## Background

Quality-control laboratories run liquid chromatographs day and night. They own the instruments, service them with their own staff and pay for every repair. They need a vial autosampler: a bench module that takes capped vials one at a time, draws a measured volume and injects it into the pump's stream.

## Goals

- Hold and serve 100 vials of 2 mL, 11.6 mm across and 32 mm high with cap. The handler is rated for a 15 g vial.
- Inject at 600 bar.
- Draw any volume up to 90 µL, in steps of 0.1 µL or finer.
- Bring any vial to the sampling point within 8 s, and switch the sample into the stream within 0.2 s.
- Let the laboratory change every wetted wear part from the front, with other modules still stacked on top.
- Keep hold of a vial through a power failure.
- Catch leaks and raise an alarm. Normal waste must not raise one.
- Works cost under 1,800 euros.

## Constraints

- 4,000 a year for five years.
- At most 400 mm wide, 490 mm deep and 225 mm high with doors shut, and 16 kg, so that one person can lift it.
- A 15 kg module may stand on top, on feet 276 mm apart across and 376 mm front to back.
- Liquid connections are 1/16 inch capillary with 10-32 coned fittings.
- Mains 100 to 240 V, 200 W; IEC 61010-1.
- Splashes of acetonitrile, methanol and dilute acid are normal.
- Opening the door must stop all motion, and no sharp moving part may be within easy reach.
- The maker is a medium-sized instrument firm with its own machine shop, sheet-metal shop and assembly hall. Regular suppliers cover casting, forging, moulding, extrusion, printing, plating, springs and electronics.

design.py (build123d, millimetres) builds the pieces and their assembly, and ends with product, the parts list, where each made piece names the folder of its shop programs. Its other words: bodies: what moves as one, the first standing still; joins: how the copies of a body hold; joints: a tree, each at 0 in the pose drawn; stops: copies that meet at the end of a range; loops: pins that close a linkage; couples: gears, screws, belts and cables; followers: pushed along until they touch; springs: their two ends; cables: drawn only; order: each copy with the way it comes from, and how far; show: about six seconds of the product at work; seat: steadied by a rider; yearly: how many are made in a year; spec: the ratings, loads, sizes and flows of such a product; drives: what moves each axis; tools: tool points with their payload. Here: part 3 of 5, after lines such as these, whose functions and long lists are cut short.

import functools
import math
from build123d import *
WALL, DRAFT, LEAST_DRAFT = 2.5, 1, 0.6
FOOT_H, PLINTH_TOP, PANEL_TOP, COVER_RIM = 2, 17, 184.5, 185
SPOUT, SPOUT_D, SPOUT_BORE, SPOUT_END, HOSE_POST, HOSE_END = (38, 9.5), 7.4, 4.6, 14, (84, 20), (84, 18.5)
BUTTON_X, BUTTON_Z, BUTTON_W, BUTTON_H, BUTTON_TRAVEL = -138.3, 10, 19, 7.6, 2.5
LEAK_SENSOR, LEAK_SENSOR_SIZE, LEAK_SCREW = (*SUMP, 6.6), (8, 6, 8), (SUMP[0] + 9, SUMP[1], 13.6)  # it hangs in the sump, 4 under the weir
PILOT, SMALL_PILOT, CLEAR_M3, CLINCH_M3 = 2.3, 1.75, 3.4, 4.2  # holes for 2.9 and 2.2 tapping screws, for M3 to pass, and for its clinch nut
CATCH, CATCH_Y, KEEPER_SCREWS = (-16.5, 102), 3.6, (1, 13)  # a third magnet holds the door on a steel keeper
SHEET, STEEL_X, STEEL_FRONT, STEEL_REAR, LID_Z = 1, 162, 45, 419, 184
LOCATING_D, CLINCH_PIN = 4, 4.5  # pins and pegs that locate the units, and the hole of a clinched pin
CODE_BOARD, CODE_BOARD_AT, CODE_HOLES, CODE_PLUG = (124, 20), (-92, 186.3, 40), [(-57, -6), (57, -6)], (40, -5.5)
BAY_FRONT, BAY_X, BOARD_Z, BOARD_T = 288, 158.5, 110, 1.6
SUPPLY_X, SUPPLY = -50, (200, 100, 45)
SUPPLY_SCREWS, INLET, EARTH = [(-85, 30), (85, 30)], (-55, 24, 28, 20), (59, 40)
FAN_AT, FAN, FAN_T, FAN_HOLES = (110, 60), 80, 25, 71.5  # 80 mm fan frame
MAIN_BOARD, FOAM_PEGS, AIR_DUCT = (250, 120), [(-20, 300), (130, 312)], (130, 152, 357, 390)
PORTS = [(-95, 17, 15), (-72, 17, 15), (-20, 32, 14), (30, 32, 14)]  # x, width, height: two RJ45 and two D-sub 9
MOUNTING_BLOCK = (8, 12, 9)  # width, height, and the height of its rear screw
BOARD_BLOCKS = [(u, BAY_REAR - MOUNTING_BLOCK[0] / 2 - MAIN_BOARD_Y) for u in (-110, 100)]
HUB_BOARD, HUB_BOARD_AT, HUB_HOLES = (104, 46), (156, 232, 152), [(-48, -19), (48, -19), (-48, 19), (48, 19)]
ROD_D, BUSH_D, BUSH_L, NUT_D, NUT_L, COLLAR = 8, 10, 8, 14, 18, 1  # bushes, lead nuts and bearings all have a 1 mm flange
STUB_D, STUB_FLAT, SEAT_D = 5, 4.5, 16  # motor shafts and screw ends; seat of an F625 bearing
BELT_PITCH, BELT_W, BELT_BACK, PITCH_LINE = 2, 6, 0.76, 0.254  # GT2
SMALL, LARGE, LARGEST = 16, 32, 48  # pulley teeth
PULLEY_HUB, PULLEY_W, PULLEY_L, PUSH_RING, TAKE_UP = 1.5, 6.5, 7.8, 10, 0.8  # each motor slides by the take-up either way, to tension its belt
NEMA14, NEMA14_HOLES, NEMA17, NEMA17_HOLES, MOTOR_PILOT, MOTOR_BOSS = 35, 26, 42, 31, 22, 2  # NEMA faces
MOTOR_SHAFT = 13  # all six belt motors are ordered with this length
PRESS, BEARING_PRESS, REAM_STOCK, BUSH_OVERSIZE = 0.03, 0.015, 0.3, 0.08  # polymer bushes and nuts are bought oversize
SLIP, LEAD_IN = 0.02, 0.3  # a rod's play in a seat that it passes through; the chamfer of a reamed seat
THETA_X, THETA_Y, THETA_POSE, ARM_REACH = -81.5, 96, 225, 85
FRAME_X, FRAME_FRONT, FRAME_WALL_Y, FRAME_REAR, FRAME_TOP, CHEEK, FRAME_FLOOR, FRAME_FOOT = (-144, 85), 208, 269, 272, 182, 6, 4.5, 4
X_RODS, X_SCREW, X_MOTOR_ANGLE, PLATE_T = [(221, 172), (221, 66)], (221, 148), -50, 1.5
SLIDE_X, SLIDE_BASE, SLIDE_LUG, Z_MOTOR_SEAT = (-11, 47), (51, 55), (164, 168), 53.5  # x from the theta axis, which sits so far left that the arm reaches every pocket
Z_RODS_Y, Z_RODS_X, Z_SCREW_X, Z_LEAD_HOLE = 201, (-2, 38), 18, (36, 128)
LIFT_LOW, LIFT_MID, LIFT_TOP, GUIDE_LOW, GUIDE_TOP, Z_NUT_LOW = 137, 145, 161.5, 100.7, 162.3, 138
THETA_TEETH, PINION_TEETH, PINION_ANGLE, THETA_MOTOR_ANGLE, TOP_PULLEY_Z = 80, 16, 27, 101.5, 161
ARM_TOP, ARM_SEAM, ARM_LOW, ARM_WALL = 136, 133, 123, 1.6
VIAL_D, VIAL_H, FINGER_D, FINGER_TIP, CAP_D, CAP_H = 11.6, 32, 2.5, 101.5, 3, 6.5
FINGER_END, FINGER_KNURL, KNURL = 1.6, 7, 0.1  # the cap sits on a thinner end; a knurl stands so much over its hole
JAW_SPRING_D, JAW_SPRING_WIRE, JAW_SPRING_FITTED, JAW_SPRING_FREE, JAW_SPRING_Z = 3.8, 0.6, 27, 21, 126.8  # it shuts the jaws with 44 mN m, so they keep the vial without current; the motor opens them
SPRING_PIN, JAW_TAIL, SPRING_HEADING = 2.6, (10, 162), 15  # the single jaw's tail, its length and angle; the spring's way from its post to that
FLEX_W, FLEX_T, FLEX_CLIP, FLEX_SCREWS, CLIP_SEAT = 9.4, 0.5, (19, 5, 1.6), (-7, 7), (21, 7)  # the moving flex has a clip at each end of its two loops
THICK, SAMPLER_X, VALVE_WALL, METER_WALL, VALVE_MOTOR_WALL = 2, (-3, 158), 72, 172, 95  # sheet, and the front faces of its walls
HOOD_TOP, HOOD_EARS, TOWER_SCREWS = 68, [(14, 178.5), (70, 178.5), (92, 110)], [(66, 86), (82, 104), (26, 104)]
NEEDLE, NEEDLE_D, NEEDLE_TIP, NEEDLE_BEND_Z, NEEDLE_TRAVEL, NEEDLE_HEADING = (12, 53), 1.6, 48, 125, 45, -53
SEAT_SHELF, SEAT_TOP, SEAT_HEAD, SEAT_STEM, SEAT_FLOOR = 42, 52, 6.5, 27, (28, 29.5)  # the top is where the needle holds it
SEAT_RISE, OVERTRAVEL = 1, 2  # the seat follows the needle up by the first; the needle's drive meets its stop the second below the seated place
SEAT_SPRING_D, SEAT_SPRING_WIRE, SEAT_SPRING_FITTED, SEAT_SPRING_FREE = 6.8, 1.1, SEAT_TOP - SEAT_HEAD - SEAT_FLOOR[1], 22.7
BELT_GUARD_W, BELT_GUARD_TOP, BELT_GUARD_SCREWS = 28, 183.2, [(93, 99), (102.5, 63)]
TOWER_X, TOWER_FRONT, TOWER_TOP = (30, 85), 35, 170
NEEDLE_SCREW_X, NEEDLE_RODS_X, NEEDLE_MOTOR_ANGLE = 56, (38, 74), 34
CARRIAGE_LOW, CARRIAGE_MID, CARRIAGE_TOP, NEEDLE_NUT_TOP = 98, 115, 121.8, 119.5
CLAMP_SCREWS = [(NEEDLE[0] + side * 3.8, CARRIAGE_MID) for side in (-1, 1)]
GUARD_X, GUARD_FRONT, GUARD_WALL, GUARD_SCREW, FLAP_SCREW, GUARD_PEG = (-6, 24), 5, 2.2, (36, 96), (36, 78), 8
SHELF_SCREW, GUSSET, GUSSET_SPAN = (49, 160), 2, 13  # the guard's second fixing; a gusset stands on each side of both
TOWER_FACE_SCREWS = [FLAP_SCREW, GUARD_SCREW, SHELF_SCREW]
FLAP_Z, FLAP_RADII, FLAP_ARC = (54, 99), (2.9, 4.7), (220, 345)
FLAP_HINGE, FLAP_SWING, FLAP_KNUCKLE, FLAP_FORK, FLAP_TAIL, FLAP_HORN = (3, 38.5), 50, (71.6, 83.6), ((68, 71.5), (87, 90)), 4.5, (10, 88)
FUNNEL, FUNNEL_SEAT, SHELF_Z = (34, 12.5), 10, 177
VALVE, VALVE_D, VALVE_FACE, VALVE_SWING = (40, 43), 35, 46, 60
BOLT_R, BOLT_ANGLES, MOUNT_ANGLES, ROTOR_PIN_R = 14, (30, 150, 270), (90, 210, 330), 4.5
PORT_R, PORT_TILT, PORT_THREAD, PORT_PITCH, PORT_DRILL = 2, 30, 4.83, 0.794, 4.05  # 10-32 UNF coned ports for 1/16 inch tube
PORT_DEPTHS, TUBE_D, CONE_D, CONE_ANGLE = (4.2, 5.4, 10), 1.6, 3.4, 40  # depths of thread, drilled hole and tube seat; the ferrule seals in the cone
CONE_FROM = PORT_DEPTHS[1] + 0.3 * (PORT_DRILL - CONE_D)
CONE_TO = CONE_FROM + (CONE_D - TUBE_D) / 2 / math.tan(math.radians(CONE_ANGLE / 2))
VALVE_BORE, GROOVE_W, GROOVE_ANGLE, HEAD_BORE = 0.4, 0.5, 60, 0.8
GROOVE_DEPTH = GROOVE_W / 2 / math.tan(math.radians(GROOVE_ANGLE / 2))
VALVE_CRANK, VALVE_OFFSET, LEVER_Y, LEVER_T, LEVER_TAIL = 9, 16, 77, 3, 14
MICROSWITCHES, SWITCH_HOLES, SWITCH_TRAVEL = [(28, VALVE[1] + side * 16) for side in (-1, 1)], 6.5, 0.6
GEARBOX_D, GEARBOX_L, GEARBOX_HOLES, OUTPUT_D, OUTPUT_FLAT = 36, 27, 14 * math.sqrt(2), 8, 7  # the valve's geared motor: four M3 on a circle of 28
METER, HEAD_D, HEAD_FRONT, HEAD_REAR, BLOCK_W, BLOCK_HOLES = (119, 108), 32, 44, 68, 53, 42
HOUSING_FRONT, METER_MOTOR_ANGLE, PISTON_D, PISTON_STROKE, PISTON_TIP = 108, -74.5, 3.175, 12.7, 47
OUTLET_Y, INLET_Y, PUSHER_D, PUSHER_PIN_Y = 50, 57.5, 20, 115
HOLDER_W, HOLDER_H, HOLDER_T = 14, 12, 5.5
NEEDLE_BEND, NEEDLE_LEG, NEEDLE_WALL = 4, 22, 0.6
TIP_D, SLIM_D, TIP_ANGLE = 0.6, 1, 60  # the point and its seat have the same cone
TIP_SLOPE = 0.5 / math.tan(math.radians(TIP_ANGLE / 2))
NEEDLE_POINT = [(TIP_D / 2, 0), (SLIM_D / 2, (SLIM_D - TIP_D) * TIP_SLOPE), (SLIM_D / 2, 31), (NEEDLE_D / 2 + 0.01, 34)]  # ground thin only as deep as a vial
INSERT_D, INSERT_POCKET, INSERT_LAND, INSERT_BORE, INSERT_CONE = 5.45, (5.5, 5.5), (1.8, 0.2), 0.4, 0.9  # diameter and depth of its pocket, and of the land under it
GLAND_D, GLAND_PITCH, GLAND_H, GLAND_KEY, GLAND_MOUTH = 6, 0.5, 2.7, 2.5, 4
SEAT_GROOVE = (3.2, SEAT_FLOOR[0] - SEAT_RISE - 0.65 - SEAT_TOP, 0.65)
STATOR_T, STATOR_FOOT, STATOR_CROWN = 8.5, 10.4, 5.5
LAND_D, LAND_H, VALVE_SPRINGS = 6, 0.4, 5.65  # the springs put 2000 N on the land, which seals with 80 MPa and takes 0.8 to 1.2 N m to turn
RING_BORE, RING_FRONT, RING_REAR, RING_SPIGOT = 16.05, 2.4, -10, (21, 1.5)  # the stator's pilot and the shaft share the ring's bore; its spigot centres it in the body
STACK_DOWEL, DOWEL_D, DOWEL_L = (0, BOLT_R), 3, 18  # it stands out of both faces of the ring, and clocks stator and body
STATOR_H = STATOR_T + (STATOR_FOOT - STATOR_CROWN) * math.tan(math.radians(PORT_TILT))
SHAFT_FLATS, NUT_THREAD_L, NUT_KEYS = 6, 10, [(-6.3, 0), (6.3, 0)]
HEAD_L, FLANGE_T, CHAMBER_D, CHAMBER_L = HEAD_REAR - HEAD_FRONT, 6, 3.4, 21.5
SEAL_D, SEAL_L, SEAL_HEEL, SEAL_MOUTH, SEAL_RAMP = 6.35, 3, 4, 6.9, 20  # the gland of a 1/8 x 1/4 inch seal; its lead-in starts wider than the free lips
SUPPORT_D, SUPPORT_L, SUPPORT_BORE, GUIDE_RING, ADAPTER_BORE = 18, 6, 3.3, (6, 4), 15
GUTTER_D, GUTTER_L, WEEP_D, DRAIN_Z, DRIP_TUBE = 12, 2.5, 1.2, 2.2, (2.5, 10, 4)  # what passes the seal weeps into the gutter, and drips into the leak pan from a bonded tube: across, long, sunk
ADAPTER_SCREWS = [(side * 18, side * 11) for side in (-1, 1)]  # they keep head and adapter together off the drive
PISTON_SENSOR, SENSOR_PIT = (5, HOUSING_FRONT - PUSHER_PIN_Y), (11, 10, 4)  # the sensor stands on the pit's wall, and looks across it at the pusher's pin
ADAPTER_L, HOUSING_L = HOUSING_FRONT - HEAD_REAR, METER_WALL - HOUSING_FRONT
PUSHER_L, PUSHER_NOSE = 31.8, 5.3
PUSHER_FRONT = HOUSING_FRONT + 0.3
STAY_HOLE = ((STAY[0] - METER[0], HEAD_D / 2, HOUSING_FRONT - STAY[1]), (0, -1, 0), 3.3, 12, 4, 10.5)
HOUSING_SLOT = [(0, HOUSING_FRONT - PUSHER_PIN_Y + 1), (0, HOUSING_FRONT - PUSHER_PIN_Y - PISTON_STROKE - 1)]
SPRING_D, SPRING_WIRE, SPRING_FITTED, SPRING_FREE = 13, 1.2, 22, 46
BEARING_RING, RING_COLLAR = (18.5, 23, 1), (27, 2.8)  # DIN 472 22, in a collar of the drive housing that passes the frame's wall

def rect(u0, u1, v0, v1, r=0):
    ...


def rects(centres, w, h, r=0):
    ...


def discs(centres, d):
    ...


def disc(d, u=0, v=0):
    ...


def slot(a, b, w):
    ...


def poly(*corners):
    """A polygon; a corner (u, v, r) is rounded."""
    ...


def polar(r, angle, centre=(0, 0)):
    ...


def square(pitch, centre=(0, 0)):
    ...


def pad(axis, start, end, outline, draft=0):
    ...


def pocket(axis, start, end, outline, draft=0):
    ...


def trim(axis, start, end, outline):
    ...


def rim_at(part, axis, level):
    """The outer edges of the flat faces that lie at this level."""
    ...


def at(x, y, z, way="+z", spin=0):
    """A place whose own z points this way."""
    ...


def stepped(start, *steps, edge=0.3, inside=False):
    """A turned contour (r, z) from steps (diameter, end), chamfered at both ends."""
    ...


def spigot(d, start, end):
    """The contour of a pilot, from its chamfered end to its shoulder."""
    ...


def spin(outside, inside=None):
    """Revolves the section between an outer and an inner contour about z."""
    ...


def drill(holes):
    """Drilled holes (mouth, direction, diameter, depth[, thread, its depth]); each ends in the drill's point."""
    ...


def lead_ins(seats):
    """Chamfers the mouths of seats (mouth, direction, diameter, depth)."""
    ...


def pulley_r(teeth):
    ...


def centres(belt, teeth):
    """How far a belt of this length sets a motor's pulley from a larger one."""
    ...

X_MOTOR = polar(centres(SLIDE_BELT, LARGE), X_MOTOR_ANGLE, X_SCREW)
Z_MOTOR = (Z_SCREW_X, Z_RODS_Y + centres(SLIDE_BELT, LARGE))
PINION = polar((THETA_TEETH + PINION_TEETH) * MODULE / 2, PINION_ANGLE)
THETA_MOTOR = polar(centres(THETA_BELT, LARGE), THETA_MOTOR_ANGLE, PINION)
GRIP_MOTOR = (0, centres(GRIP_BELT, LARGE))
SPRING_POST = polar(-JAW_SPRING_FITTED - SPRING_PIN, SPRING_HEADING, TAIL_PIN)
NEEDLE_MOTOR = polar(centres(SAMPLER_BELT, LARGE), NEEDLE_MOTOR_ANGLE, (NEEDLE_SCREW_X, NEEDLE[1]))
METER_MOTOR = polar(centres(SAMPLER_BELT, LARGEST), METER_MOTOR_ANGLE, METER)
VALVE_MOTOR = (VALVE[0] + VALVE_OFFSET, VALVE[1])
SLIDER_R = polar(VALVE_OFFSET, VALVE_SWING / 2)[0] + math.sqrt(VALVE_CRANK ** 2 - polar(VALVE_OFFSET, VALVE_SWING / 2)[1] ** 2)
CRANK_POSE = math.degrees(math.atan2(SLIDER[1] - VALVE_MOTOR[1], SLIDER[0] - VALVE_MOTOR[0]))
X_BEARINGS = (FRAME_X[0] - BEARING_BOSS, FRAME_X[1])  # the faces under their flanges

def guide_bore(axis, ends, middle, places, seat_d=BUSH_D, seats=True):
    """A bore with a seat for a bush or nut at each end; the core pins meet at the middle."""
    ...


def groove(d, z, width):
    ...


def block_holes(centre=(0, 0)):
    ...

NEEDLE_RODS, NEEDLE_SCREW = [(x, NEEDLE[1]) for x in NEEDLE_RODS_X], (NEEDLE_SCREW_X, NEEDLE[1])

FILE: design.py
def make_belt_guard():
    """Keeps fingers from the needle's belt when the front cover is off."""
    wall = 1.6
    with BuildPart() as p:
        pad("z", TOWER_TOP, BELT_GUARD_TOP, slot(NEEDLE_SCREW, NEEDLE_MOTOR, BELT_GUARD_W), DRAFT)
        fillet(rim_at(p, "z", BELT_GUARD_TOP), 1.2)
        pad("z", TOWER_TOP, TOWER_TOP + 2, slot(*BELT_GUARD_SCREWS, 8), DRAFT)
        pocket("z", TOWER_TOP, BELT_GUARD_TOP - wall, slot(NEEDLE_SCREW, NEEDLE_MOTOR, BELT_GUARD_W - 2 * wall), DRAFT)
        pocket("z", TOWER_TOP, TOWER_TOP + 2, discs(BELT_GUARD_SCREWS, CLEAR_M3))
    return p.part


HOLDER = rects([(NEEDLE[0], CARRIAGE_MID)], HOLDER_W, HOLDER_H, 1)


CARRIAGE_SEATS = [((*rod, z), (0, 0, way), BUSH_D, BUSH_L - COLLAR) for rod in NEEDLE_RODS for z, way in ((CARRIAGE_LOW, 1), (CARRIAGE_TOP, -1))]
CARRIAGE_SEATS += [((*NEEDLE_SCREW, NEEDLE_NUT_TOP), (0, 0, -1), NUT_D, BUSH_L - COLLAR)]

def make_needle_arm(machined=True):
    x, y = NEEDLE
    face = y - NEEDLE_D / 4  # the needle stands proud of its groove, so the clamp bears on it
    with BuildPart() as p:
        for guide_end, nut_end, arm_end in ((CARRIAGE_TOP, NEEDLE_NUT_TOP, CARRIAGE_MID + 4.5), (CARRIAGE_LOW, CARRIAGE_LOW + 3, CARRIAGE_MID - 6)):
            pad("z", CARRIAGE_MID, guide_end, discs(NEEDLE_RODS, 15), LEAST_DRAFT)
            pad("z", CARRIAGE_MID, nut_end, disc(19, *NEEDLE_SCREW), LEAST_DRAFT)
            pad("z", CARRIAGE_MID, arm_end, rect(x + 4, NEEDLE_RODS_X[1], y + 0.5, y + 4), LEAST_DRAFT)
        pad("y", face + HOLDER_T, face, HOLDER, LEAST_DRAFT)
        pocket("z", CARRIAGE_LOW, CARRIAGE_TOP, slot((x, y), (x, y - 2), NEEDLE_D))
        pocket("y", face, face + HOLDER_T, discs(CLAMP_SCREWS, SMALL_PILOT))
        guide_bore("z", (CARRIAGE_LOW, CARRIAGE_TOP), CARRIAGE_MID, NEEDLE_RODS, BUSH_D, machined)
        nut_seat = NEEDLE_NUT_TOP + COLLAR - BUSH_L
        pocket("z", NEEDLE_NUT_TOP, nut_seat, disc(NUT_D if machined else NUT_D - REAM_STOCK, *NEEDLE_SCREW))
        pocket("z", CARRIAGE_LOW, nut_seat, disc(NUT_D - 0.2, *NEEDLE_SCREW), LEAST_DRAFT)
        if machined:
            lead_ins(CARRIAGE_SEATS)
    return p.part


def make_needle_clamp():
    with BuildPart() as p:
        pad("z", 0, PLATE_T, rects([(0, 0)], HOLDER_W, HOLDER_H, 1) - discs([(x - NEEDLE[0], 0) for x, _ in CLAMP_SCREWS], 2.4))
    return p.part


def make_needle():
    """From its tip up, and round to the loop, which is the same tube. It buckles at 105 N, and the seat's spring gives it 75 N at most; 600 bar lift it with 38 N at most."""
    rise = NEEDLE_BEND_Z - NEEDLE_TIP
    with BuildPart() as p:
        with BuildLine() as path:
            FilletPolyline((0, 0, 0), (0, 0, rise), (NEEDLE_LEG, 0, rise), radius=NEEDLE_BEND)
        sweep(disc(NEEDLE_D) - disc(NEEDLE_D - 2 * NEEDLE_WALL), path.line)
        add(Solid.revolve((Plane.XZ * poly(*NEEDLE_POINT, (NEEDLE_D, NEEDLE_POINT[-1][1]), (NEEDLE_D, 0))).face(), 360, Axis.Z), mode=Mode.SUBTRACT)
    return p.part


def make_seat_adapter():
    """A drip cup on a hollow stem, which holds the seat's spring."""
    floor_low, floor = (z - SEAT_SHELF for z in SEAT_FLOOR)
    step = SEAT_TOP - SEAT_HEAD - OVERTRAVEL - 0.2 - SEAT_SHELF
    with BuildPart() as p:
        pad("z", 0, 6, disc(20), DRAFT)
        pocket("z", 6, 1.6, disc(16.8), DRAFT)
        pad("z", 1.6, 7.5, disc(12.4), DRAFT)
        pad("z", 0, floor_low, disc(9.9), LEAST_DRAFT)
        pocket("z", 7.5, step, disc(9.35), LEAST_DRAFT)
        pocket("z", step, floor, disc(SEAT_SPRING_D + 0.7), LEAST_DRAFT)
        pocket("z", floor, floor_low, disc(4.2))
    return p.part


CONE_LOW, CONE_TOP = (NEEDLE_TIP - SEAT_TOP + (size - TIP_D) * TIP_SLOPE for size in (INSERT_BORE, INSERT_CONE))
SEAT = ([*stepped(-INSERT_POCKET[1], (INSERT_LAND[0], INSERT_LAND[1] - INSERT_POCKET[1]), edge=0), *stepped(INSERT_LAND[1] - INSERT_POCKET[1], (INSERT_D, -GLAND_H), edge=0.2)],
        [(INSERT_BORE / 2, -INSERT_POCKET[1]), (INSERT_BORE / 2, CONE_LOW), (INSERT_CONE / 2, CONE_TOP), (INSERT_CONE / 2 - GLAND_H - CONE_TOP, -GLAND_H)])
SEAT_BODY = (stepped(-SEAT_STEM, (4, -SEAT_HEAD), (9, 0), edge=0.3), None)
SEAT_HOLES = [((0, 0, -SEAT_STEM), (0, 0, 1), TUBE_D, 19), ((0, 0, -INSERT_POCKET[1]), (0, 0, -1), 0.5, 3)]  # for the capillary, and the passage to it
GLAND = (stepped(-GLAND_H, (GLAND_D, 0), edge=0.35), [(GLAND_KEY / 2 - 0.05, -GLAND_H), (GLAND_KEY / 2 - 0.05, (GLAND_KEY - GLAND_MOUTH) / 2 - 0.05), (GLAND_MOUTH / 2, 0)])
GLAND_THREAD_L = GLAND_H + 2 * GLAND_PITCH


def make_needle_seat():
    """A wear part: the needle beds in its cone; the land under it seals on the floor of the seat body."""
    with BuildPart() as p:
        spin(*SEAT)
    return p.part


def make_seat_gland():
    """A hollow screw for a hexagon key. It leads the needle in, and clamps the seat's land with 250 N; 600 bar lift the seat with 150 N at most."""
    with BuildPart() as p:
        spin(*GLAND)
        pocket("z", 0, -GLAND_H, poly(*[polar(GLAND_KEY / math.sqrt(3), a) for a in range(0, 360, 60)]))
    return p.part


def make_seat_body():
    """Floats on its spring, which presses it on the needle with 58 N, and with 49 to 75 N over its 3 mm. The vial stands on it while the needle pierces."""
    with BuildPart() as p:
        spin(*SEAT_BODY)
        pocket("z", 0, -INSERT_POCKET[1], disc(INSERT_POCKET[0]))
        pocket("z", 0, -GLAND_THREAD_L, disc(GLAND_D))
        drill(SEAT_HOLES)
        groove(*SEAT_GROOVE)
    return p.part


def coil_spring(d, wire, length):
    with BuildPart() as p:
        pad("z", 0, length, disc(d) - disc(d - 2 * wire))
    return p.part


def make_seat_spring():
    return coil_spring(SEAT_SPRING_D, SEAT_SPRING_WIRE, SEAT_SPRING_FITTED)


FLAP_MID, FLAP_WEB, FLAP_PIN = sum(FLAP_KNUCKLE) / 2, 1.8, 2
FLAP_ROOT = polar(sum(FLAP_RADII) / 2, FLAP_ARC[0], NEEDLE)
FLAP_HEADING = math.degrees(math.atan2(FLAP_ROOT[1] - FLAP_HINGE[1], FLAP_ROOT[0] - FLAP_HINGE[0]))


def make_safety_flap():
    """A curved shield in front of the needle. The gripper's single finger meets its horn and swings it clear of the vial; two tails on its knuckle end the swing."""
    lean = math.degrees(math.asin((FLAP_HINGE[1] - TOWER_FRONT - 1) / FLAP_TAIL))
    with BuildSketch() as shield:
        with Locations(NEEDLE):
            SlotArc(Edge.make_circle(sum(FLAP_RADII) / 2, start_angle=FLAP_ARC[0], end_angle=FLAP_ARC[1]), FLAP_RADII[1] - FLAP_RADII[0])
    web_end = polar(-1.2, FLAP_HEADING, FLAP_ROOT)
    with BuildPart() as p:
        for shield_end, knuckle_end, web_top in zip(FLAP_Z, FLAP_KNUCKLE, (FLAP_KNUCKLE[0], FLAP_FORK[1][0] - 0.2)):
            pad("z", FLAP_MID, shield_end, shield.sketch, LEAST_DRAFT)
            pad("z", FLAP_MID, knuckle_end, disc(5.6, *FLAP_HINGE), LEAST_DRAFT)
            pad("z", FLAP_MID, web_top, slot(polar(3.2, FLAP_HEADING, FLAP_HINGE), web_end, FLAP_WEB), LEAST_DRAFT)
            pad("z", FLAP_MID, web_top, slot(polar(3.2, FLAP_HORN[1], FLAP_HINGE), polar(*FLAP_HORN, FLAP_HINGE), FLAP_WEB), LEAST_DRAFT)
            for angle in (180 + lean, FLAP_SWING - lean):
                pad("z", FLAP_MID, (FLAP_MID + knuckle_end) / 2, slot(FLAP_HINGE, polar(FLAP_TAIL, angle, FLAP_HINGE), 2))
        pocket("z", *FLAP_KNUCKLE, disc(FLAP_PIN + 0.2, *FLAP_HINGE))
    return p.part


def flap_pin_hole():
    return disc(FLAP_PIN, *FLAP_HINGE)


def make_flap_bracket():
    """A bar on the tower's face, with a fork for the flap's pin."""
    (x, y), (sx, sz), face = FLAP_HINGE, FLAP_SCREW, TOWER_FRONT - 2
    low, top = FLAP_FORK[0][0], FLAP_FORK[1][1]
    with BuildPart() as p:
        pad("y", TOWER_FRONT, y + 2.8, Sketch() + [rect(x - 2.8, x + 2.8, *ear) for ear in FLAP_FORK], LEAST_DRAFT)
        trim("z", low, top, disc(5.7, x, y) + rect(x - 4, x + 4, TOWER_FRONT, y))
        pad("y", TOWER_FRONT, face, rect(x - 5, x + 7.5, low, top) + rect(x, sx + GUARD_PEG + 4, sz - 4.5, sz + 4.5))
        pad("y", TOWER_FRONT, TOWER_FRONT + THICK, disc(3, sx + GUARD_PEG, sz), DRAFT)
        pocket("y", TOWER_FRONT, face, disc(CLEAR_M3, sx, sz))
        pocket("z", low, top, flap_pin_hole())
    return p.part


def make_safety_cover():
    """Two gusseted lugs hold it on the tower: one behind the door's keeper, and one under its shelf."""
    (left, right), front, low, wall, reach = GUARD_X, GUARD_FRONT, 53, GUARD_WALL, 62
    top, (sx, sz), (ux, uz) = SHELF_Z + wall, GUARD_SCREW, SHELF_SCREW
    face, half = TOWER_FRONT - 2, (GUSSET_SPAN + GUSSET) / 2
    with BuildPart() as side_gussets:
        pad("y", face, front, rects([(sx, sz + side * GUSSET_SPAN / 2) for side in (-1, 1)], 40, GUSSET), LEAST_DRAFT)
        trim("z", low, top, poly((right - 1, front + 1), (right, front + 1), (sx + 18, face), (right - 1, face)))
    with BuildPart() as top_gussets:
        pad("y", face, front - 3, rects([(ux + side * GUSSET_SPAN / 2, uz) for side in (-1, 1)], GUSSET, 40), LEAST_DRAFT)
        trim("x", left, reach, poly((front - 2, SHELF_Z + 1), (front - 2, SHELF_Z), (face, uz - 4), (face, SHELF_Z + 1)))
    with BuildPart() as p:
        pad("y", front + wall, front, rect(left, right, low, top), DRAFT)
        pad("y", front + wall, 30, rect(left, left + wall, low, top) + rect(left, right, low, low + wall) + rect(right - wall, right, low, sz - 10), LEAST_DRAFT)
        pad("y", front + wall, TOWER_FRONT, rect(right - wall, right, sz - 11, sz + 10), LEAST_DRAFT)
        pad("y", TOWER_FRONT, front + wall, rect(right - 1, right + 0.4, sz - half - 0.4, sz + half + 0.4), LEAST_DRAFT)
        pad("y", TOWER_FRONT, face, rect(right - 1, sx + 18, sz - half, sz + half) + rect(ux - half, ux + half, uz - 4, SHELF_Z + 1))
        pad("y", TOWER_FRONT, front - 2, rect(ux - half - 0.4, ux + half + 0.4, SHELF_Z - 0.4, SHELF_Z + 1), LEAST_DRAFT)
        add([side_gussets.part, top_gussets.part])
        pad("y", TOWER_FRONT, TOWER_FRONT + THICK, disc(3, sx + GUARD_PEG, sz), DRAFT)
        keeper = [(x, CATCH[1]) for x in KEEPER_SCREWS]
        pad("y", front + wall, front + 6.5, discs(keeper, 5), DRAFT)
        pocket("y", front, front + 6.5, discs(keeper, SMALL_PILOT))
        pocket("y", TOWER_FRONT, face, discs([GUARD_SCREW, SHELF_SCREW], CLEAR_M3))
        pad("y", front + wall, TOWER_FRONT, rect(-reach, reach, SHELF_Z, top), LEAST_DRAFT)
        pad("y", front + wall, 2, rect(-reach, reach, SHELF_Z, top), LEAST_DRAFT)
        pad("z", SHELF_Z, top, disc(14, *FUNNEL))
        pocket("z", SHELF_Z - 1, top + 1, disc(FUNNEL_SEAT, *FUNNEL))
    return p.part


def make_funnel():
    with BuildPart() as p:
        spin([(4.4, -11), (4.5, -2.2), (4.85, -2.2), (4.9, 0), (6.2, 0), (11, 3), (11, 4.5)], [(3, -11), (3.2, 0.3), (9.6, 4.1), (9.6, 4.5)])
    return p.part


# ---------------------------------------------------------------- Injection valve: z points forward, and is 0 on the sealing face
STATOR = ([*stepped(0, (LAND_D, LAND_H), edge=0), *spigot(RING_BORE - SLIP, LAND_H, RING_FRONT), *stepped(RING_FRONT, (VALVE_D, STATOR_T), edge=0.5), (STATOR_FOOT, STATOR_T), (STATOR_CROWN, STATOR_H)], None)
STATOR_RING = ([*spigot(RING_SPIGOT[0], RING_REAR - RING_SPIGOT[1], RING_REAR), *stepped(RING_REAR, (VALVE_D, RING_FRONT), edge=0.5)],
               [(RING_BORE / 2 + 0.8, RING_REAR - RING_SPIGOT[1]), (RING_BORE / 2, RING_REAR), *stepped(RING_REAR, (RING_BORE, RING_FRONT), inside=True)[2:]])
VALVE_BODY = (stepped(-28, (22, -26), (VALVE_D, RING_REAR), edge=0.5), stepped(-28, (17, RING_REAR - RING_SPIGOT[1] - 0.2), (RING_SPIGOT[0] + SLIP, RING_REAR), inside=True))
LOADING_NUT = (stepped(-28, (18, -20.5), edge=0.6), stepped(-28, (8.1, -20.5), inside=True))
VALVE_SHAFT = (stepped(-34, (7.96, VALVE_SPRINGS - 15.5), (16, -6.2), (13, -4)), None)
ROTOR_SEAL = (stepped(-4, (15.8, 0)), None)
ROTOR_PINS = [polar(ROTOR_PIN_R, a) for a in (90, 210, 330)]
ROTOR_GROOVES = [(polar(PORT_R, a), polar(PORT_R, a + 60)) for a in (90, 210, 330)]


def port(angle):
    """The mouth of a stator port on the cone, the way into it, and its length to the sealing face."""
    tilt = math.radians(PORT_TILT)
    length = STATOR_T * math.cos(tilt) + (STATOR_FOOT - PORT_R) * math.sin(tilt)
    out = Vector(*polar(math.sin(tilt), angle), math.cos(tilt))
    return Vector(polar(PORT_R, angle)) + out * length, -out, length


def port_holes(mouth, along, length, bore):
    """The drilled holes of a port for a 1/16 inch fitting: thread, tube seat and passage."""
    thread, drilled, seat = PORT_DEPTHS
    return [(mouth, along, PORT_DRILL, drilled, PORT_THREAD, thread), (mouth, along, TUBE_D, seat), (Vector(mouth) + Vector(along) * seat, along, bore, length - seat)]


def coned_ports(ports, bore):
    """ports: (mouth, direction, length)."""
    run_out = 0.3 * math.tan(math.radians(CONE_ANGLE / 2))
    for mouth, along, length in ports:
        drill(port_holes(mouth, along, length, bore))
        add(Solid.make_cone(CONE_D / 2 + run_out, TUBE_D / 2 - run_out, CONE_TO - CONE_FROM + 0.6, Plane(mouth, z_dir=along).offset(CONE_FROM - 0.3)), mode=Mode.SUBTRACT)


STATOR_PORTS = [(*port(a)[:2], port(a)[2] + 0.5) for a in range(0, 360, 60)]
BODY_HOLES = [((*polar(BOLT_R, a), RING_REAR), (0, 0, -1), 3.3, 11, 4, 8.5) for a in BOLT_ANGLES] + [((*polar(BOLT_R, a), -26), (0, 0, 1), 2.5, 9, 3, 7) for a in MOUNT_ANGLES]
BODY_DOWEL_HOLE, STATOR_DOWEL_HOLE = (((*STACK_DOWEL, z), (0, 0, way), DOWEL_D + 0.1, 3.3) for z, way in ((RING_REAR, -1), (RING_FRONT, 1)))
SHAFT_HOLES = [((0, 0, -34), (0, 0, 1), 2.5, 9, 3, 7), *[((*pin, -4), (0, 0, -1), 2, 4) for pin in ROTOR_PINS]]
ROTOR_HOLES = [((*pin, -4), (0, 0, 1), 2 + SLIP, 2.3) for pin in ROTOR_PINS]
NUT_HOLES = [((*key, -28), (0, 0, 1), 2, 3) for key in NUT_KEYS]


def make_stator_head():
    """Its land is ground and lapped."""
    with BuildPart() as p:
        spin(*STATOR)
        pocket("z", 0, STATOR_T, discs([polar(BOLT_R, a) for a in BOLT_ANGLES], 4.2))
        drill([STATOR_DOWEL_HOLE])
        coned_ports(STATOR_PORTS, VALVE_BORE)
    return p.part


def make_stator_ring():
    with BuildPart() as p:
        spin(*STATOR_RING)
        pocket("z", RING_REAR, RING_FRONT, discs([polar(BOLT_R, a) for a in BOLT_ANGLES], 4.2) + disc(DOWEL_D, *STACK_DOWEL))
    return p.part


def make_valve_body():
    with BuildPart() as p:
        spin(*VALVE_BODY)
        pocket("z", -28, -28 + NUT_THREAD_L, disc(18))  # M18 x 1
        drill([*BODY_HOLES, BODY_DOWEL_HOLE])
    return p.part


def make_loading_nut():
    """Squeezes the disc springs."""
    with BuildPart() as p:
        spin(*LOADING_NUT)
        drill(NUT_HOLES)
    return p.part


def make_valve_shaft():
    with BuildPart() as p:
        spin(*VALVE_SHAFT)
        pocket("z", -34, -34 + LEVER_T, rects([(0, side * (SHAFT_FLATS / 2 + 2)) for side in (-1, 1)], 10, 4))
        drill(SHAFT_HOLES)
    return p.part


def make_rotor_seal():
    """A wear part: three V-grooves join the six ports in pairs."""
    with BuildPart() as p:
        spin(*ROTOR_SEAL)
        for ends in ROTOR_GROOVES:
            pocket("z", 0, 0.03 - GROOVE_DEPTH, slot(*ends, GROOVE_W), GROOVE_ANGLE / 2)
        drill(ROTOR_HOLES)
    return p.part


def make_valve_lever():
    """The slider runs in its slot, and its tail meets the microswitches."""
    reach = VALVE_OFFSET + VALVE_CRANK
    with BuildPart() as p:
        pad("z", 0, LEVER_T, poly((-7, -7, 5), (reach + 7.2, -7, 3), (reach + 7.2, 7, 3), (-7, 7, 5)) + slot((-LEVER_TAIL, 0), (0, 0), 6))
        pocket("z", 0, LEVER_T, disc(8.1) & rect(-5, 5, -SHAFT_FLATS / 2 - 0.03, SHAFT_FLATS / 2 + 0.03))
        pocket("z", 0, LEVER_T, rect(SLIDER_R - 3.7, reach + 3.7, -3.6, 3.6, 0.3))
    return p.part


def make_valve_slider():
    with BuildPart() as p:
        pad("z", 0, LEVER_T, rects([(0, 0)], 7, 7, 0.8))
        pad("z", 0, -3.8, rects([(0, 0)], 7, 10.5, 0.8), LEAST_DRAFT)
        pocket("z", -3.8, LEVER_T, disc(4.1))
    return p.part


CRANK = (stepped(0, (25, 8), edge=0.5), stepped(0, (OUTPUT_D, 8), inside=True))


def make_valve_crank():
    with BuildPart() as p:
        spin(*CRANK)
        pocket("z", 0, 8, disc(4, VALVE_CRANK))
        pocket("x", -13, 0, disc(3, 0, 4))
    return p.part


# ---------------------------------------------------------------- Metering device: z points forward, and is 0 on the head's rear face
RAMP_END = GUTTER_L + (SEAL_MOUTH - SEAL_D) / 2 / math.tan(math.radians(SEAL_RAMP))
HEAD = (stepped(0, (BLOCK_W, FLANGE_T), (HEAD_D, HEAD_L), edge=0.6),
        [*stepped(0, (GUTTER_D, GUTTER_L), edge=0), (SEAL_MOUTH / 2, GUTTER_L), *stepped(RAMP_END, (SEAL_D, SEAL_HEEL + SEAL_L), (CHAMBER_D, CHAMBER_L), edge=0), (0, CHAMBER_L + 1), (0, HEAD_L)])
DRAIN_HOLE, DRIP_SEAT = (((0, -HEAD_D / 2, DRAIN_Z), (0, 1, 0), d, depth) for d, depth in ((2, (HEAD_D - GUTTER_D) / 2 + 0.5), (DRIP_TUBE[0] + 0.1, DRIP_TUBE[2])))
METERING_PORTS = [((0, side * HEAD_D / 2, HEAD_REAR - y), (0, -side, 0), HEAD_D / 2 - 1) for side, y in ((1, OUTLET_Y), (-1, INLET_Y))]
SUPPORT = ([*stepped(-SUPPORT_L, (SUPPORT_D - 0.05, 0), edge=0.2), *stepped(0, (SEAL_D - 0.04, SEAL_HEEL), edge=0)],
           [*stepped(-SUPPORT_L, (GUIDE_RING[0], 0), edge=0.2, inside=True)[:2], (GUIDE_RING[0] / 2, GUIDE_RING[1] - SUPPORT_L), *stepped(GUIDE_RING[1] - SUPPORT_L, (SUPPORT_BORE, SEAL_HEEL), edge=0)])
WEEP_HOLE = ((0, -SEAL_D / 2, GUTTER_L / 2), (0, 1, 0), WEEP_D, SEAL_D + 0.5)
ADAPTER_HOLES = [((*c, 0), (0, 0, -1), 3.3, 12, 4, 9.5) for c in ADAPTER_SCREWS]
PUSHER = (stepped(-PUSHER_L, (PUSHER_D - 0.05, 0), (10, PUSHER_NOSE), edge=0.5), [*stepped(-PUSHER_L, (NUT_D, NUT_L - COLLAR - PUSHER_L), (9, -2.5), edge=0), (0, 0.2), (0, PUSHER_NOSE - 3), (3, PUSHER_NOSE - 3), (3, PUSHER_NOSE)])
HOUSING_HOLES = [((*c, z), (0, 0, way), 4.2, 19, 5, 16) for c in block_holes() for z, way in ((0, -1), (-HOUSING_L, 1))]


def make_metering_head():
    with BuildPart() as p:
        spin(*HEAD)
        pocket("z", 0, FLANGE_T, rects([(0, side * (HEAD_D / 2 + 10)) for side in (-1, 1)], BLOCK_W, 20) + discs(block_holes(), 5.5) + discs(ADAPTER_SCREWS, 4.5))
        drill([DRAIN_HOLE, DRIP_SEAT])
        coned_ports(METERING_PORTS, HEAD_BORE)
    return p.part


def make_seal_support():
    """Its nose backs the piston seal's whole heel, so both its edges stay sharp; its flange holds the ceramic guide ring, and bears on the adapter with 23 MPa."""
    with BuildPart() as p:
        spin(*SUPPORT)
        drill([WEEP_HOLE])
    return p.part


def make_head_adapter():
    with BuildPart() as p:
        pad("z", 0, -ADAPTER_L, rects([(0, 0)], BLOCK_W, HEAD_D, 2) - disc(ADAPTER_BORE) - discs(block_holes(), 5.5))
        pocket("z", 0, -SUPPORT_L, disc(SUPPORT_D))
        drill(ADAPTER_HOLES)
    return p.part


def make_drive_housing():
    """Guides the pusher and holds the ball screw's bearings. A ring behind them takes the thrust, so the frame's wall carries none."""
    with BuildPart() as p:
        pad("z", 0, -HOUSING_L, rects([(0, 0)], BLOCK_W, HEAD_D, 2) - disc(PUSHER_D))
        pocket("z", -HOUSING_L, 14 - HOUSING_L, disc(22))
        pad("z", -HOUSING_L, -HOUSING_L - RING_COLLAR[1], disc(RING_COLLAR[0]) - disc(22))
        pocket("z", 0.1 - HOUSING_L, -HOUSING_L - BEARING_RING[2], disc(BEARING_RING[1]))
        pocket("y", 0, HEAD_D, slot(*HOUSING_SLOT, 3.1))
        pocket("y", HEAD_D / 2, HEAD_D / 2 - SENSOR_PIT[2], rects([(PISTON_SENSOR[0] - SENSOR_PIT[0] / 2, PISTON_SENSOR[1])], *SENSOR_PIT[:2], 1.5))
        drill([*HOUSING_HOLES, STAY_HOLE])
    return p.part


def make_pusher():
    with BuildPart() as p:
        spin(*PUSHER)
        pocket("y", 0, PUSHER_D, disc(3, 0, PUSHER_FRONT - PUSHER_PIN_Y))
    return p.part


def make_piston_spring():
    """Makes the drawing stroke."""
    return coil_spring(SPRING_D, SPRING_WIRE, SPRING_FITTED)


# ---------------------------------------------------------------- Circuit boards
MAIN_HOLES = [(u + side * half, v) for (u, _, _), (half, v) in zip(PORTS, [(5.715, 53.25)] * 2 + [(12.5, 50.85)] * 2) for side in (-1, 1)]  # pegs of the RJ45 and D-sub 9 sockets


def board(size, holes, hole_d):
    with BuildPart() as p:
        pad("z", 0, BOARD_T, rects([(0, 0)], *size))
        if holes:
            pocket("z", 0, BOARD_T, discs(holes, hole_d))
    return p.part


def make_main_board():
    return board(MAIN_BOARD, MAIN_HOLES + BOARD_BLOCKS, 3.2)


def make_distribution_board():
    return board(HUB_BOARD, HUB_HOLES, 3.2)


def make_code_board():
    return board(CODE_BOARD, CODE_HOLES, 2.4)


# ---------------------------------------------------------------- Standard parts
@functools.cache
def screw(d, length, head_d, head_h, drive="cross", crown=0.45, point=0):
    """Head on z = 0, shank down. crown: how much of the head's height is rounded; point: the length of a tapping screw's point."""
    tip = [(0.1 * d, -length), (d / 2, point - length)] if point else [(0.38 * d, -length), (d / 2, 0.12 * d - length)]
    with BuildPart() as p:
        spin([*tip, (d / 2, 0), (head_d / 2, 0), (head_d / 2, head_h * (1 - crown)), (head_d / 2 - crown * head_h * 0.35, head_h * (1 - crown / 3)), (head_d / 2 - crown * head_h, head_h)])
        recess = poly(*[polar(0.42 * d, a) for a in range(0, 360, 60)]) if drive == "hex" else rects([(0, 0)], 0.9 * d, 0.22 * d) + rects([(0, 0)], 0.22 * d, 0.9 * d)
        pocket("z", head_h, 0.45 * head_h, recess)
    return p.part


def tapping_screw(d, length):
    return screw(d, length, 1.9 * d, 0.83 * d, point=0.8 * d)


def pan_screw(d, length):
    """ISO 7045."""
    return screw(d, length, *{2: (4, 1.6), 3: (5.6, 2.4), 4: (8, 3.1)}[d], crown=0.5)


def button_screw(length):
    """ISO 7380 M3."""
    return screw(3, length, 5.7, 1.65, "hex", 0.85)


def cap_screw(d, length):
    """ISO 4762."""
    return screw(d, length, {4: 7, 5: 8.5}[d], d, "hex", 0.1)


@functools.cache
def turned(start, *steps, bore=0, edge=0):
    """A plain round part: pins, rods, washers, bushes and rings."""
    with BuildPart() as p:
        spin(stepped(start, *steps, edge=edge), stepped(start, (bore, steps[-1][1]), edge=0) if bore else None)
    return p.part


def pin(d, length):
    return turned(0, (d, length), edge=0.1 * d)


@functools.cache
def clip(groove_d, outer, t, mouth):
    with BuildPart() as p:
        pad("z", 0, t, disc(outer) - disc(groove_d) - rect(0, outer, -mouth / 2, mouth / 2))
    return p.part


def make_nut():
    """ISO 4032 M4."""
    with BuildPart() as p:
        pad("z", 0, 3.2, poly(*[polar(7 / math.sqrt(3), a) for a in range(0, 360, 60)]) - disc(4))
    return p.part


def make_earth_lug():
    with BuildPart() as p:
        pad("z", 0, 0.8, disc(8) + rect(-2, 2, 0, 12) - disc(4.3))
        pad("z", 0, 3, rect(-2, 2, 7, 12))
    return p.part


def make_drain_hose():
    """From its cuff on the funnel's stem, in a bow to the right, and down into its post."""
    (x, y), drop, cuff, pitch = (b - a for a, b in zip(FUNNEL, HOSE_END)), SHELF_Z - 26, 10, 3
    with BuildPart() as p:
        with BuildLine() as path:
            FilletPolyline((0, 0, -cuff), (0, 0, -24), (x + 2, 0, -36), (x + 20, 0, -68), (x, y, -108), (x, y, -drop), radius=16)
        sweep(Pos(0, 0, -cuff) * (disc(8.4) - disc(7.2)), path.line)
        line = path.wire()
        ribs = int(line.length / pitch)
        add([Plane(line @ (k / ribs), z_dir=line % (k / ribs)).location * turned(-0.7, (9.8, 0.7), bore=7.8) for k in range(1, ribs)])
        add(turned(-cuff - 0.5, (10.2, -cuff + 0.2), bore=7.8) + turned(-cuff, (10.2, 0), bore=8.6))
    return p.part


def make_push_ring(d=STUB_D, outer=PUSH_RING):
    """Its six teeth bite into the shaft."""
    with BuildPart() as p:
        pad("z", 0, 0.3, disc(outer) - disc(d - 0.08) - [slot((0, 0), polar(d / 2 + 1.1, a), 0.6) for a in range(0, 360, 60)])
    return p.part


def grommet(hole, t, wall):
    return turned(-0.8, (hole + 2 * wall, 0), (hole, t), (hole + 2 * wall, t + 0.8), bore=hole - 2 * wall)


def make_flex_clip():
    """The flex runs under it along y."""
    with BuildPart() as p:
        pad("z", 0, FLEX_CLIP[2], rects([(0, 0)], *FLEX_CLIP[:2], 1) - discs([(u, 0) for u in FLEX_SCREWS], 2.3))
        pocket("z", 0, FLEX_T, rects([(0, 0)], FLEX_W, FLEX_CLIP[1]))
    return p.part


def knurled_pin(d, length, knurl_l):
    return turned(0, (d, length - knurl_l - 0.6), (d + KNURL, length - 0.6), (d, length), edge=0.1 * d)


def make_locating_pin():
    """Its head lies under the sheet, and its knurled neck is clinched in it."""
    with BuildPart() as p:
        spin([*stepped(-0.4, (6.1, 0), (CLINCH_PIN + KNURL, SHEET), (LOCATING_D, 4.5), edge=0), (LOCATING_D / 2 - 0.6, 6)])
    return p.part


def make_leak_sensor():
    """Its ear lies on +x."""
    (w, d, h), reach = LEAK_SENSOR_SIZE, LEAK_SCREW[0] - LEAK_SENSOR[0]
    with BuildPart() as p:
        pad("z", 0, h, rects([(0, 0)], w, d))
        pad("z", LEAK_SCREW[2] - LEAK_SENSOR[2], h, slot((0, 0), (reach, 0), 5) - disc(2.4, reach))
    return p.part


def make_mounting_block():
    """Tapped M3 from below and from the rear."""
    w, h, rear_screw = MOUNTING_BLOCK
    with BuildPart() as p:
        pad("z", 0, h, rects([(0, 0)], w, w))
        pocket("z", 0, 6, disc(3))
        pocket("y", -w / 2, w / 2, disc(3, 0, rear_screw))
    return p.part

def make_foot():
    with BuildPart() as p:
        spin([(8.4, -FOOT_H), (10, 0)])
    return p.part


def make_ball():
    with BuildPart() as p:
        Sphere(3)
    return p.part


def outer_ring(bore, d, width):
    """Of a flanged ball bearing, with its shields; the flange's face is z = 0."""
    return turned(-width, (d, -COLLAR), (d + 2, 0), bore=bore + 0.75 * (d - bore))


def inner_ring(bore, d, width):
    land, race = bore + 0.3 * (d - bore), bore + 0.75 * (d - bore) - 0.1
    return turned(-width, (land, 0.5 - width), (race, -0.5), (land, 0), bore=bore)


def make_bush():
    return turned(-BUSH_L, (BUSH_D + BUSH_OVERSIZE / 2, -COLLAR), (15, 0), bore=ROD_D + 0.04, edge=0.3)


def make_lead_nut(oversize=BUSH_OVERSIZE):
    return turned(-NUT_L, (NUT_D - 0.8, -BUSH_L), (NUT_D + oversize, -COLLAR), (15.6, 0), bore=ROD_D + 0.1, edge=0.2)


def with_flat(part, start, d=STUB_D, across=STUB_FLAT):
    with BuildPart() as p:
        add(part)
        pocket("z", start, 30, rect(across - d / 2, d, -d, d))
    return p.part


def grooved_rod(span):
    """span: between its two grooves for DIN 471 8."""
    return turned(-2, (ROD_D, -0.9), (7.6, 0), (ROD_D, span), (7.6, span + 0.9), (ROD_D, span + 2), edge=0.4)


def make_needle_rod():
    """Its shoulder stands on the tower's foot, and a clip under the foot keeps it there."""
    return turned(-2, (STUB_D, -0.65), (3.2, 0), (STUB_D, THICK), (ROD_D, TOWER_TOP - HOOD_TOP), edge=0.4)


def lead_screw(span):
    """span: over the flanges of its two bearings; the pulley's end stands above z = 0."""
    return with_flat(turned(-span - 2.2, (STUB_D, -span - 0.65), (3.2, -span), (STUB_D, 5 - span), (ROD_D, -5), (STUB_D, 9), edge=0.3), 0)


def make_ball_screw():
    return with_flat(turned(-50, (ROD_D, -20), (12, -16), (8, -THICK), (7.6, 0.9 - THICK), (8, 0), (STUB_D, 9), edge=0.3), 0)


def motor_case(frame, length):
    """End caps and laminations, behind z = 0."""
    half, cap = frame / 2, min(length / 4, 9)
    outline = lambda c: poly(*[(i * (half - a), j * (half - b)) for i, j, order in ((1, 1, 1), (-1, 1, -1), (-1, -1, 1), (1, -1, -1)) for a, b in ((0, c), (c, 0))[::order]])
    with BuildPart() as p:
        pad("z", 0, -length, outline(5))
        for start in (0, cap - length):
            pad("z", start, start - cap, outline(2.5))
    return p.part


def make_geared_motor():
    """The gearbox's face is z = 0."""
    with BuildPart() as p:
        add(Pos(0, 0, -GEARBOX_L) * motor_case(NEMA17, 40))
        pad("z", 0, -GEARBOX_L, disc(GEARBOX_D))
        pad("z", 0, MOTOR_BOSS, disc(MOTOR_PILOT))
        pocket("z", 0, -6, discs(square(GEARBOX_HOLES), 3))
        pocket("z", MOTOR_BOSS, -10, disc(OUTPUT_D + 0.1))
        pocket("z", -10, -16, disc(20.2))
    return p.part


def make_geared_output():
    return with_flat(turned(-15.95, (20, -10.05), (OUTPUT_D, 13), edge=0.3), 3, OUTPUT_D, OUTPUT_FLAT)


@functools.cache
def stepper(frame, holes, length, encoder=0):
    """Its face is z = 0; the encoder's cover lies behind it."""
    with BuildPart() as p:
        add(motor_case(frame, length))
        pad("z", 0, MOTOR_BOSS, disc(MOTOR_PILOT))
        if encoder:
            pad("z", -length, -length - encoder, disc(26) + rect(0, frame / 2 - 1, -8, 8))
        pocket("z", 0, -5, discs(square(holes), 3))
        pocket("z", MOTOR_BOSS, 1.5 - length, disc(STUB_D + 0.1))
        pocket("z", -3, 3 - length, disc(20.2))
    return p.part


@functools.cache
def stepper_rotor(length):
    return with_flat(turned(1.6 - length, (STUB_D, 3.05 - length), (20, -3.05), (STUB_D, MOTOR_SHAFT), edge=0.3), MOTOR_BOSS + 0.2)


def belt(length, teeth):
    """Its back, lying on the pulleys' tips: the larger one at the origin, the motor's on +x."""
    c = centres(length, teeth)
    lean = math.degrees(math.acos((pulley_r(teeth) - pulley_r(SMALL)) / c))

    def wrap(out):
        large, small = pulley_r(teeth) + out, pulley_r(SMALL) + out
        with BuildSketch() as sketch:
            with BuildLine():
                a = ThreePointArc(polar(large, lean), (-large, 0), polar(large, -lean))
                b = ThreePointArc(polar(small, -lean, (c, 0)), (c + small, 0), polar(small, lean, (c, 0)))
                Line(a @ 1, b @ 0)
                Line(b @ 1, a @ 0)
            make_face()
        return sketch.sketch

    with BuildPart() as p:
        pad("z", 0, BELT_W, wrap(BELT_BACK) - wrap(0))
    return p.part


def belt_place(pulley, motor):
    """From the places of the driven pulley and of the motor."""
    to = (pulley.inverse() * motor).position
    return pulley * at(0, 0, PULLEY_HUB + (PULLEY_W - BELT_W) / 2, spin=math.degrees(math.atan2(to.Y, to.X)))


@functools.cache
def block(w, d, h):
    """A sensor or lamp that stands on z = 0."""
    with BuildPart() as p:
        pad("z", 0, h, rects([(0, 0)], w, d))
    return p.part


def make_fitting(bore=0.5):
    """Screw, ferrule and the end of its capillary; z = 0 at the port's mouth."""
    thread, _, seat = PORT_DEPTHS
    with BuildPart() as p:
        spin([(TUBE_D / 2, -seat), (TUBE_D / 2, -CONE_TO), (CONE_D / 2, -CONE_FROM), (CONE_D / 2, -thread - 0.6), (1.9, -thread - 0.6), (1.9, 0.5 - thread), (PORT_THREAD / 2, 0.5 - thread), (PORT_THREAD / 2, 2.6)])
        pad("z", 2.6, 6.6, poly(*[polar(6.35 / math.sqrt(3), a) for a in range(0, 360, 60)]))  # 1/4 inch across flats
        if bore:
            pocket("z", -seat, 6.6, disc(bore))
    return p.part


def disc_springs(d, bore, t, height):
    """Three packs, each t thick, turned against each other."""
    pack, inner, outer = height / 3, bore / 2, d / 2
    cone = pack - t
    with BuildPart() as p:
        spin([(inner + 0.4, 0), (outer, cone), (outer, pack + t), (inner + 0.4, 2 * pack), (outer, 2 * pack + cone), (outer, height)],
             [(inner, 0), (inner, t), (outer - 0.4, pack), (inner, pack + cone), (inner, 2 * pack + t), (outer - 0.4, height)])
    return p.part


FLAP_SPRING_Z = (FLAP_KNUCKLE[1] + 0.4, FLAP_KNUCKLE[1] + 2.8)
FLAP_SPRING_TIPS = [(FLAP_HINGE[0] + 6.5, TOWER_FRONT + 0.2, FLAP_SPRING_Z[0] + 0.2), (*polar(FLAP_WEB / 2 + 0.1, FLAP_HEADING - 90, polar(7.5, FLAP_HEADING, FLAP_HINGE)), FLAP_SPRING_Z[1] - 0.2)]


def make_flap_spring():
    """One leg lies on the bracket, the other on the flap's web."""
    with BuildPart() as p:
        pad("z", *FLAP_SPRING_Z, disc(3.4, *FLAP_HINGE) - disc(2.6, *FLAP_HINGE))
        for tip, angle in zip(FLAP_SPRING_TIPS, (-60, FLAP_HEADING - 60)):
            root = Vector(*polar(1.5, angle, FLAP_HINGE), tip[2])
            add(Solid.make_cylinder(0.19, (Vector(tip) - root).length, Plane(root, z_dir=Vector(tip) - root)))
    return p.part


def make_piston_seal():
    """A U-cup whose lips face the chamber."""
    outer = SEAL_D + 0.36
    with BuildPart() as p:
        add(turned(0, (outer, SEAL_L), bore=PISTON_D))
        pocket("z", SEAL_L, 0.8, disc(outer - 1.2) - disc(PISTON_D + 0.8))
    return p.part


def make_piston():
    """A sapphire rod in a steel foot; z = 0 behind the foot."""
    return turned(0, (14, 4), (8, 10), (PISTON_D, 100 - PISTON_TIP), edge=0.3)


def make_microswitch():
    """Its holes lie on x, its button points to +y."""
    with BuildPart() as p:
        pad("z", 0, 5.8, rect(-6.4, 6.4, -1.5, 5) - discs([(side * SWITCH_HOLES / 2, 0) for side in (-1, 1)], 2.1))
        pocket("y", 5, 3.8, rect(-1.05, 1.05, 2.75, 5.45))
    return p.part


def make_microswitch_button():
    with BuildPart() as p:
        pad("z", 2.8, 5.4, rect(-1, 1, 3.8, 6))
    return p.part


def make_power_switch():
    """Latching push switch; z = 0 under its ears."""
    with BuildPart() as p:
        pad("z", -6, 3, rect(-7, 7, 0, 24))
        pad("z", 0, 1.2, rect(-14.5, 14.5, 8.5, 15.5, 3) - discs([(-11, 12), (11, 12)], 3.2))
        pocket("y", 0, 4, disc(3.3, 0, BUTTON_Z - 12))
        pocket("y", 4, 7.1 + BUTTON_TRAVEL, disc(6.1, 0, BUTTON_Z - 12))
    return p.part


def make_switch_plunger():
    return turned(-10, (3.2, 4.05), (6, 7.05))


def make_supply():
    """Its rear face is y = 0, with the IEC 60320 C14 inlet."""
    (w, d, h), (u, v, iw, ih) = SUPPLY, INLET
    with BuildPart() as p:
        pad("z", 0, h, rect(-w / 2, w / 2, -d, 0, 1))
        pocket("z", h, h - 1, rects([(12 * k, -d / 2) for k in range(-7, 8)], 5, 70, 2))
        pocket("y", 0, -16, poly((u - 12, v - 8), (u + 12, v - 8), (u + 12, v + 3), (u + 7, v + 8), (u - 7, v + 8), (u - 12, v + 3)))
        pad("y", -16, -3, rects([(u - 7, v - 2), (u + 7, v - 2), (u, v + 2)], 2, 4))
        pocket("y", 0, -10, discs(SUPPLY_SCREWS, 4))
    return p.part


def make_fan():
    with BuildPart() as p:
        pad("z", 0, FAN_T, rects([(0, 0)], FAN, FAN, 4) - disc(FAN - 3) - discs(square(FAN_HOLES), 4.3))
        pad("z", 0, 2.5, disc(32) + rects([(0, 0)], FAN - 2, 3) + rects([(0, 0)], 3, FAN - 2))
        pad("z", 2.5, 16, disc(4))
        pad("z", 16, 18, disc(8))
    return p.part


def make_fan_rotor():
    with BuildPart() as p:
        pad("z", 2.7, 22, disc(32))
        for a in range(0, 360, 60):
            add(Rot(0, 0, a) * Pos(25, 0, 12.5) * Rot(40, 0, 0) * Solid.make_box(22, 22, 1, Plane((-11, -11, -0.5))))
        pocket("z", 2.7, 16, disc(4.1))
        pocket("z", 15.9, 18.1, disc(8.2))
    return p.part


def make_vial():
    """2 mL, 11.6 x 32, with its cap and slit septum."""
    with BuildPart() as p:
        spin([(5.3, 0), (5.8, 0.5), (5.8, 22), (4.2, 24.5), (4.2, 26), (5.8, 26), (5.8, VIAL_H)], [(0, 0), (0, 1), (4.8, 1), (4.8, 21.5), (3, 24.5), (3, 30.5), (0.6, 30.5), (0.6, 31.5), (2.5, 31.5), (2.5, VIAL_H)])
    return p.part


# ---------------------------------------------------------------- Assembly
def each(name, count, first=1):
    return [f"{name}-{k}" for k in range(first, first + count)]


def one(*names):
    return [f"{name}-1" for name in names]


def motor_screws(motor, holes, plate):
    return [motor * at(u, v, plate) for u, v in square(holes)]


def both_ends(drive, span):
    return [drive, drive * at(0, 0, -span, "-z")]


slide, lift = Pos(THETA_X, 0, 0), Pos(THETA_X, THETA_Y, 0)
arm = lift * Rot(0, 0, THETA_POSE)
valve, head = at(VALVE[0], VALVE_FACE, VALVE[1], "-y"), at(METER[0], HEAD_REAR, METER[1], "-y")
housing, pusher = head * Pos(0, 0, -ADAPTER_L), head * Pos(0, 0, HEAD_REAR - PUSHER_FRONT)
valve_rotor = valve * Rot(0, 0, -VALVE_SWING / 2)
lever = at(VALVE[0], LEVER_Y + LEVER_T, VALVE[1], "-y", -VALVE_SWING / 2)
DECK_TOP, PISTON_Y = LIFT_TOP + PLATE_T, PUSHER_FRONT - PUSHER_NOSE - 3
X_SPAN, Z_SPAN, NEEDLE_SPAN = (high - low + 2 * COLLAR for low, high in (X_BEARINGS, (SLIDE_BASE[0], SLIDE_LUG[1]), (HOOD_TOP, TOWER_TOP)))

# Each belt drive: the place of its driven pulley, and of its motor's face
x_drive, x_motor = at(X_BEARINGS[0] - COLLAR, *X_SCREW, "-x"), at(FRAME_X[0], *X_MOTOR, "-x")
z_drive, z_motor = slide * at(Z_SCREW_X, Z_RODS_Y, SLIDE_BASE[0] - COLLAR, "-z"), slide * at(*Z_MOTOR, Z_MOTOR_SEAT, "-z")
pinion = lift * at(*PINION, ARM_TOP, spin=PINION_ANGLE - 180 / PINION_TEETH)
theta_drive, theta_motor = pinion * at(0, 0, TOP_PULLEY_Z - ARM_TOP, "-z"), lift * at(*THETA_MOTOR, DECK_TOP, "-z")
grip_drive, grip_motor = arm * at(0, 0, TOP_PULLEY_Z, "-z"), lift * at(*GRIP_MOTOR, DECK_TOP, "-z", 180)
needle_drive, needle_motor = at(*NEEDLE_SCREW, TOWER_TOP + COLLAR), at(*NEEDLE_MOTOR, TOWER_TOP - THICK)
meter_drive, meter_motor = at(METER[0], METER_WALL + THICK, METER[1], "+y"), at(METER_MOTOR[0], METER_WALL, METER_MOTOR[1], "+y")
valve_motor = at(VALVE_MOTOR[0], VALVE_MOTOR_WALL + THICK, VALVE_MOTOR[1], "-y")
crank = valve_motor * at(0, 0, 5, spin=CRANK_POSE)
BELT_DRIVES = [(x_drive, x_motor), (z_drive, z_motor), (theta_drive, theta_motor), (grip_drive, grip_motor), (needle_drive, needle_motor), (meter_drive, meter_motor)]
MOTOR_PULLEYS = [motor * at(0, 0, (motor.inverse() * drive).position.Z + PULLEY_HUB - 1) for drive, motor in BELT_DRIVES]
needle = at(*NEEDLE, NEEDLE_TIP, spin=NEEDLE_HEADING)
loop_start = needle * at(NEEDLE_LEG, 0, NEEDLE_BEND_Z - NEEDLE_TIP, "+x")
PORT_PLACES = {number: valve * Plane(port(angle)[0], z_dir=-port(angle)[1]).location for number, angle in ((2, 120), (3, 180), (4, 240), (5, 300))}
HEAD_PORTS = [at(METER[0], OUTLET_Y, METER[1] + HEAD_D / 2), at(METER[0], INLET_Y, METER[1] - HEAD_D / 2, "-z", 30)]
SWITCH_PLACES = [at(x, VALVE_WALL + THICK, z, "+y", 180 * (z < VALVE[1])) for x, z in MICROSWITCHES]
TOWER_NUTS = [at(x, TOWER_FRONT + THICK, z, "+y") for x, z in TOWER_FACE_SCREWS] + [at(x, y, TOWER_TOP - THICK, "-z") for x, y in BELT_GUARD_SCREWS]
jaw_spring = arm * at(*SPRING_POST, JAW_SPRING_Z, spin=SPRING_HEADING) * at(SPRING_PIN / 2, 0, 0, "+x")
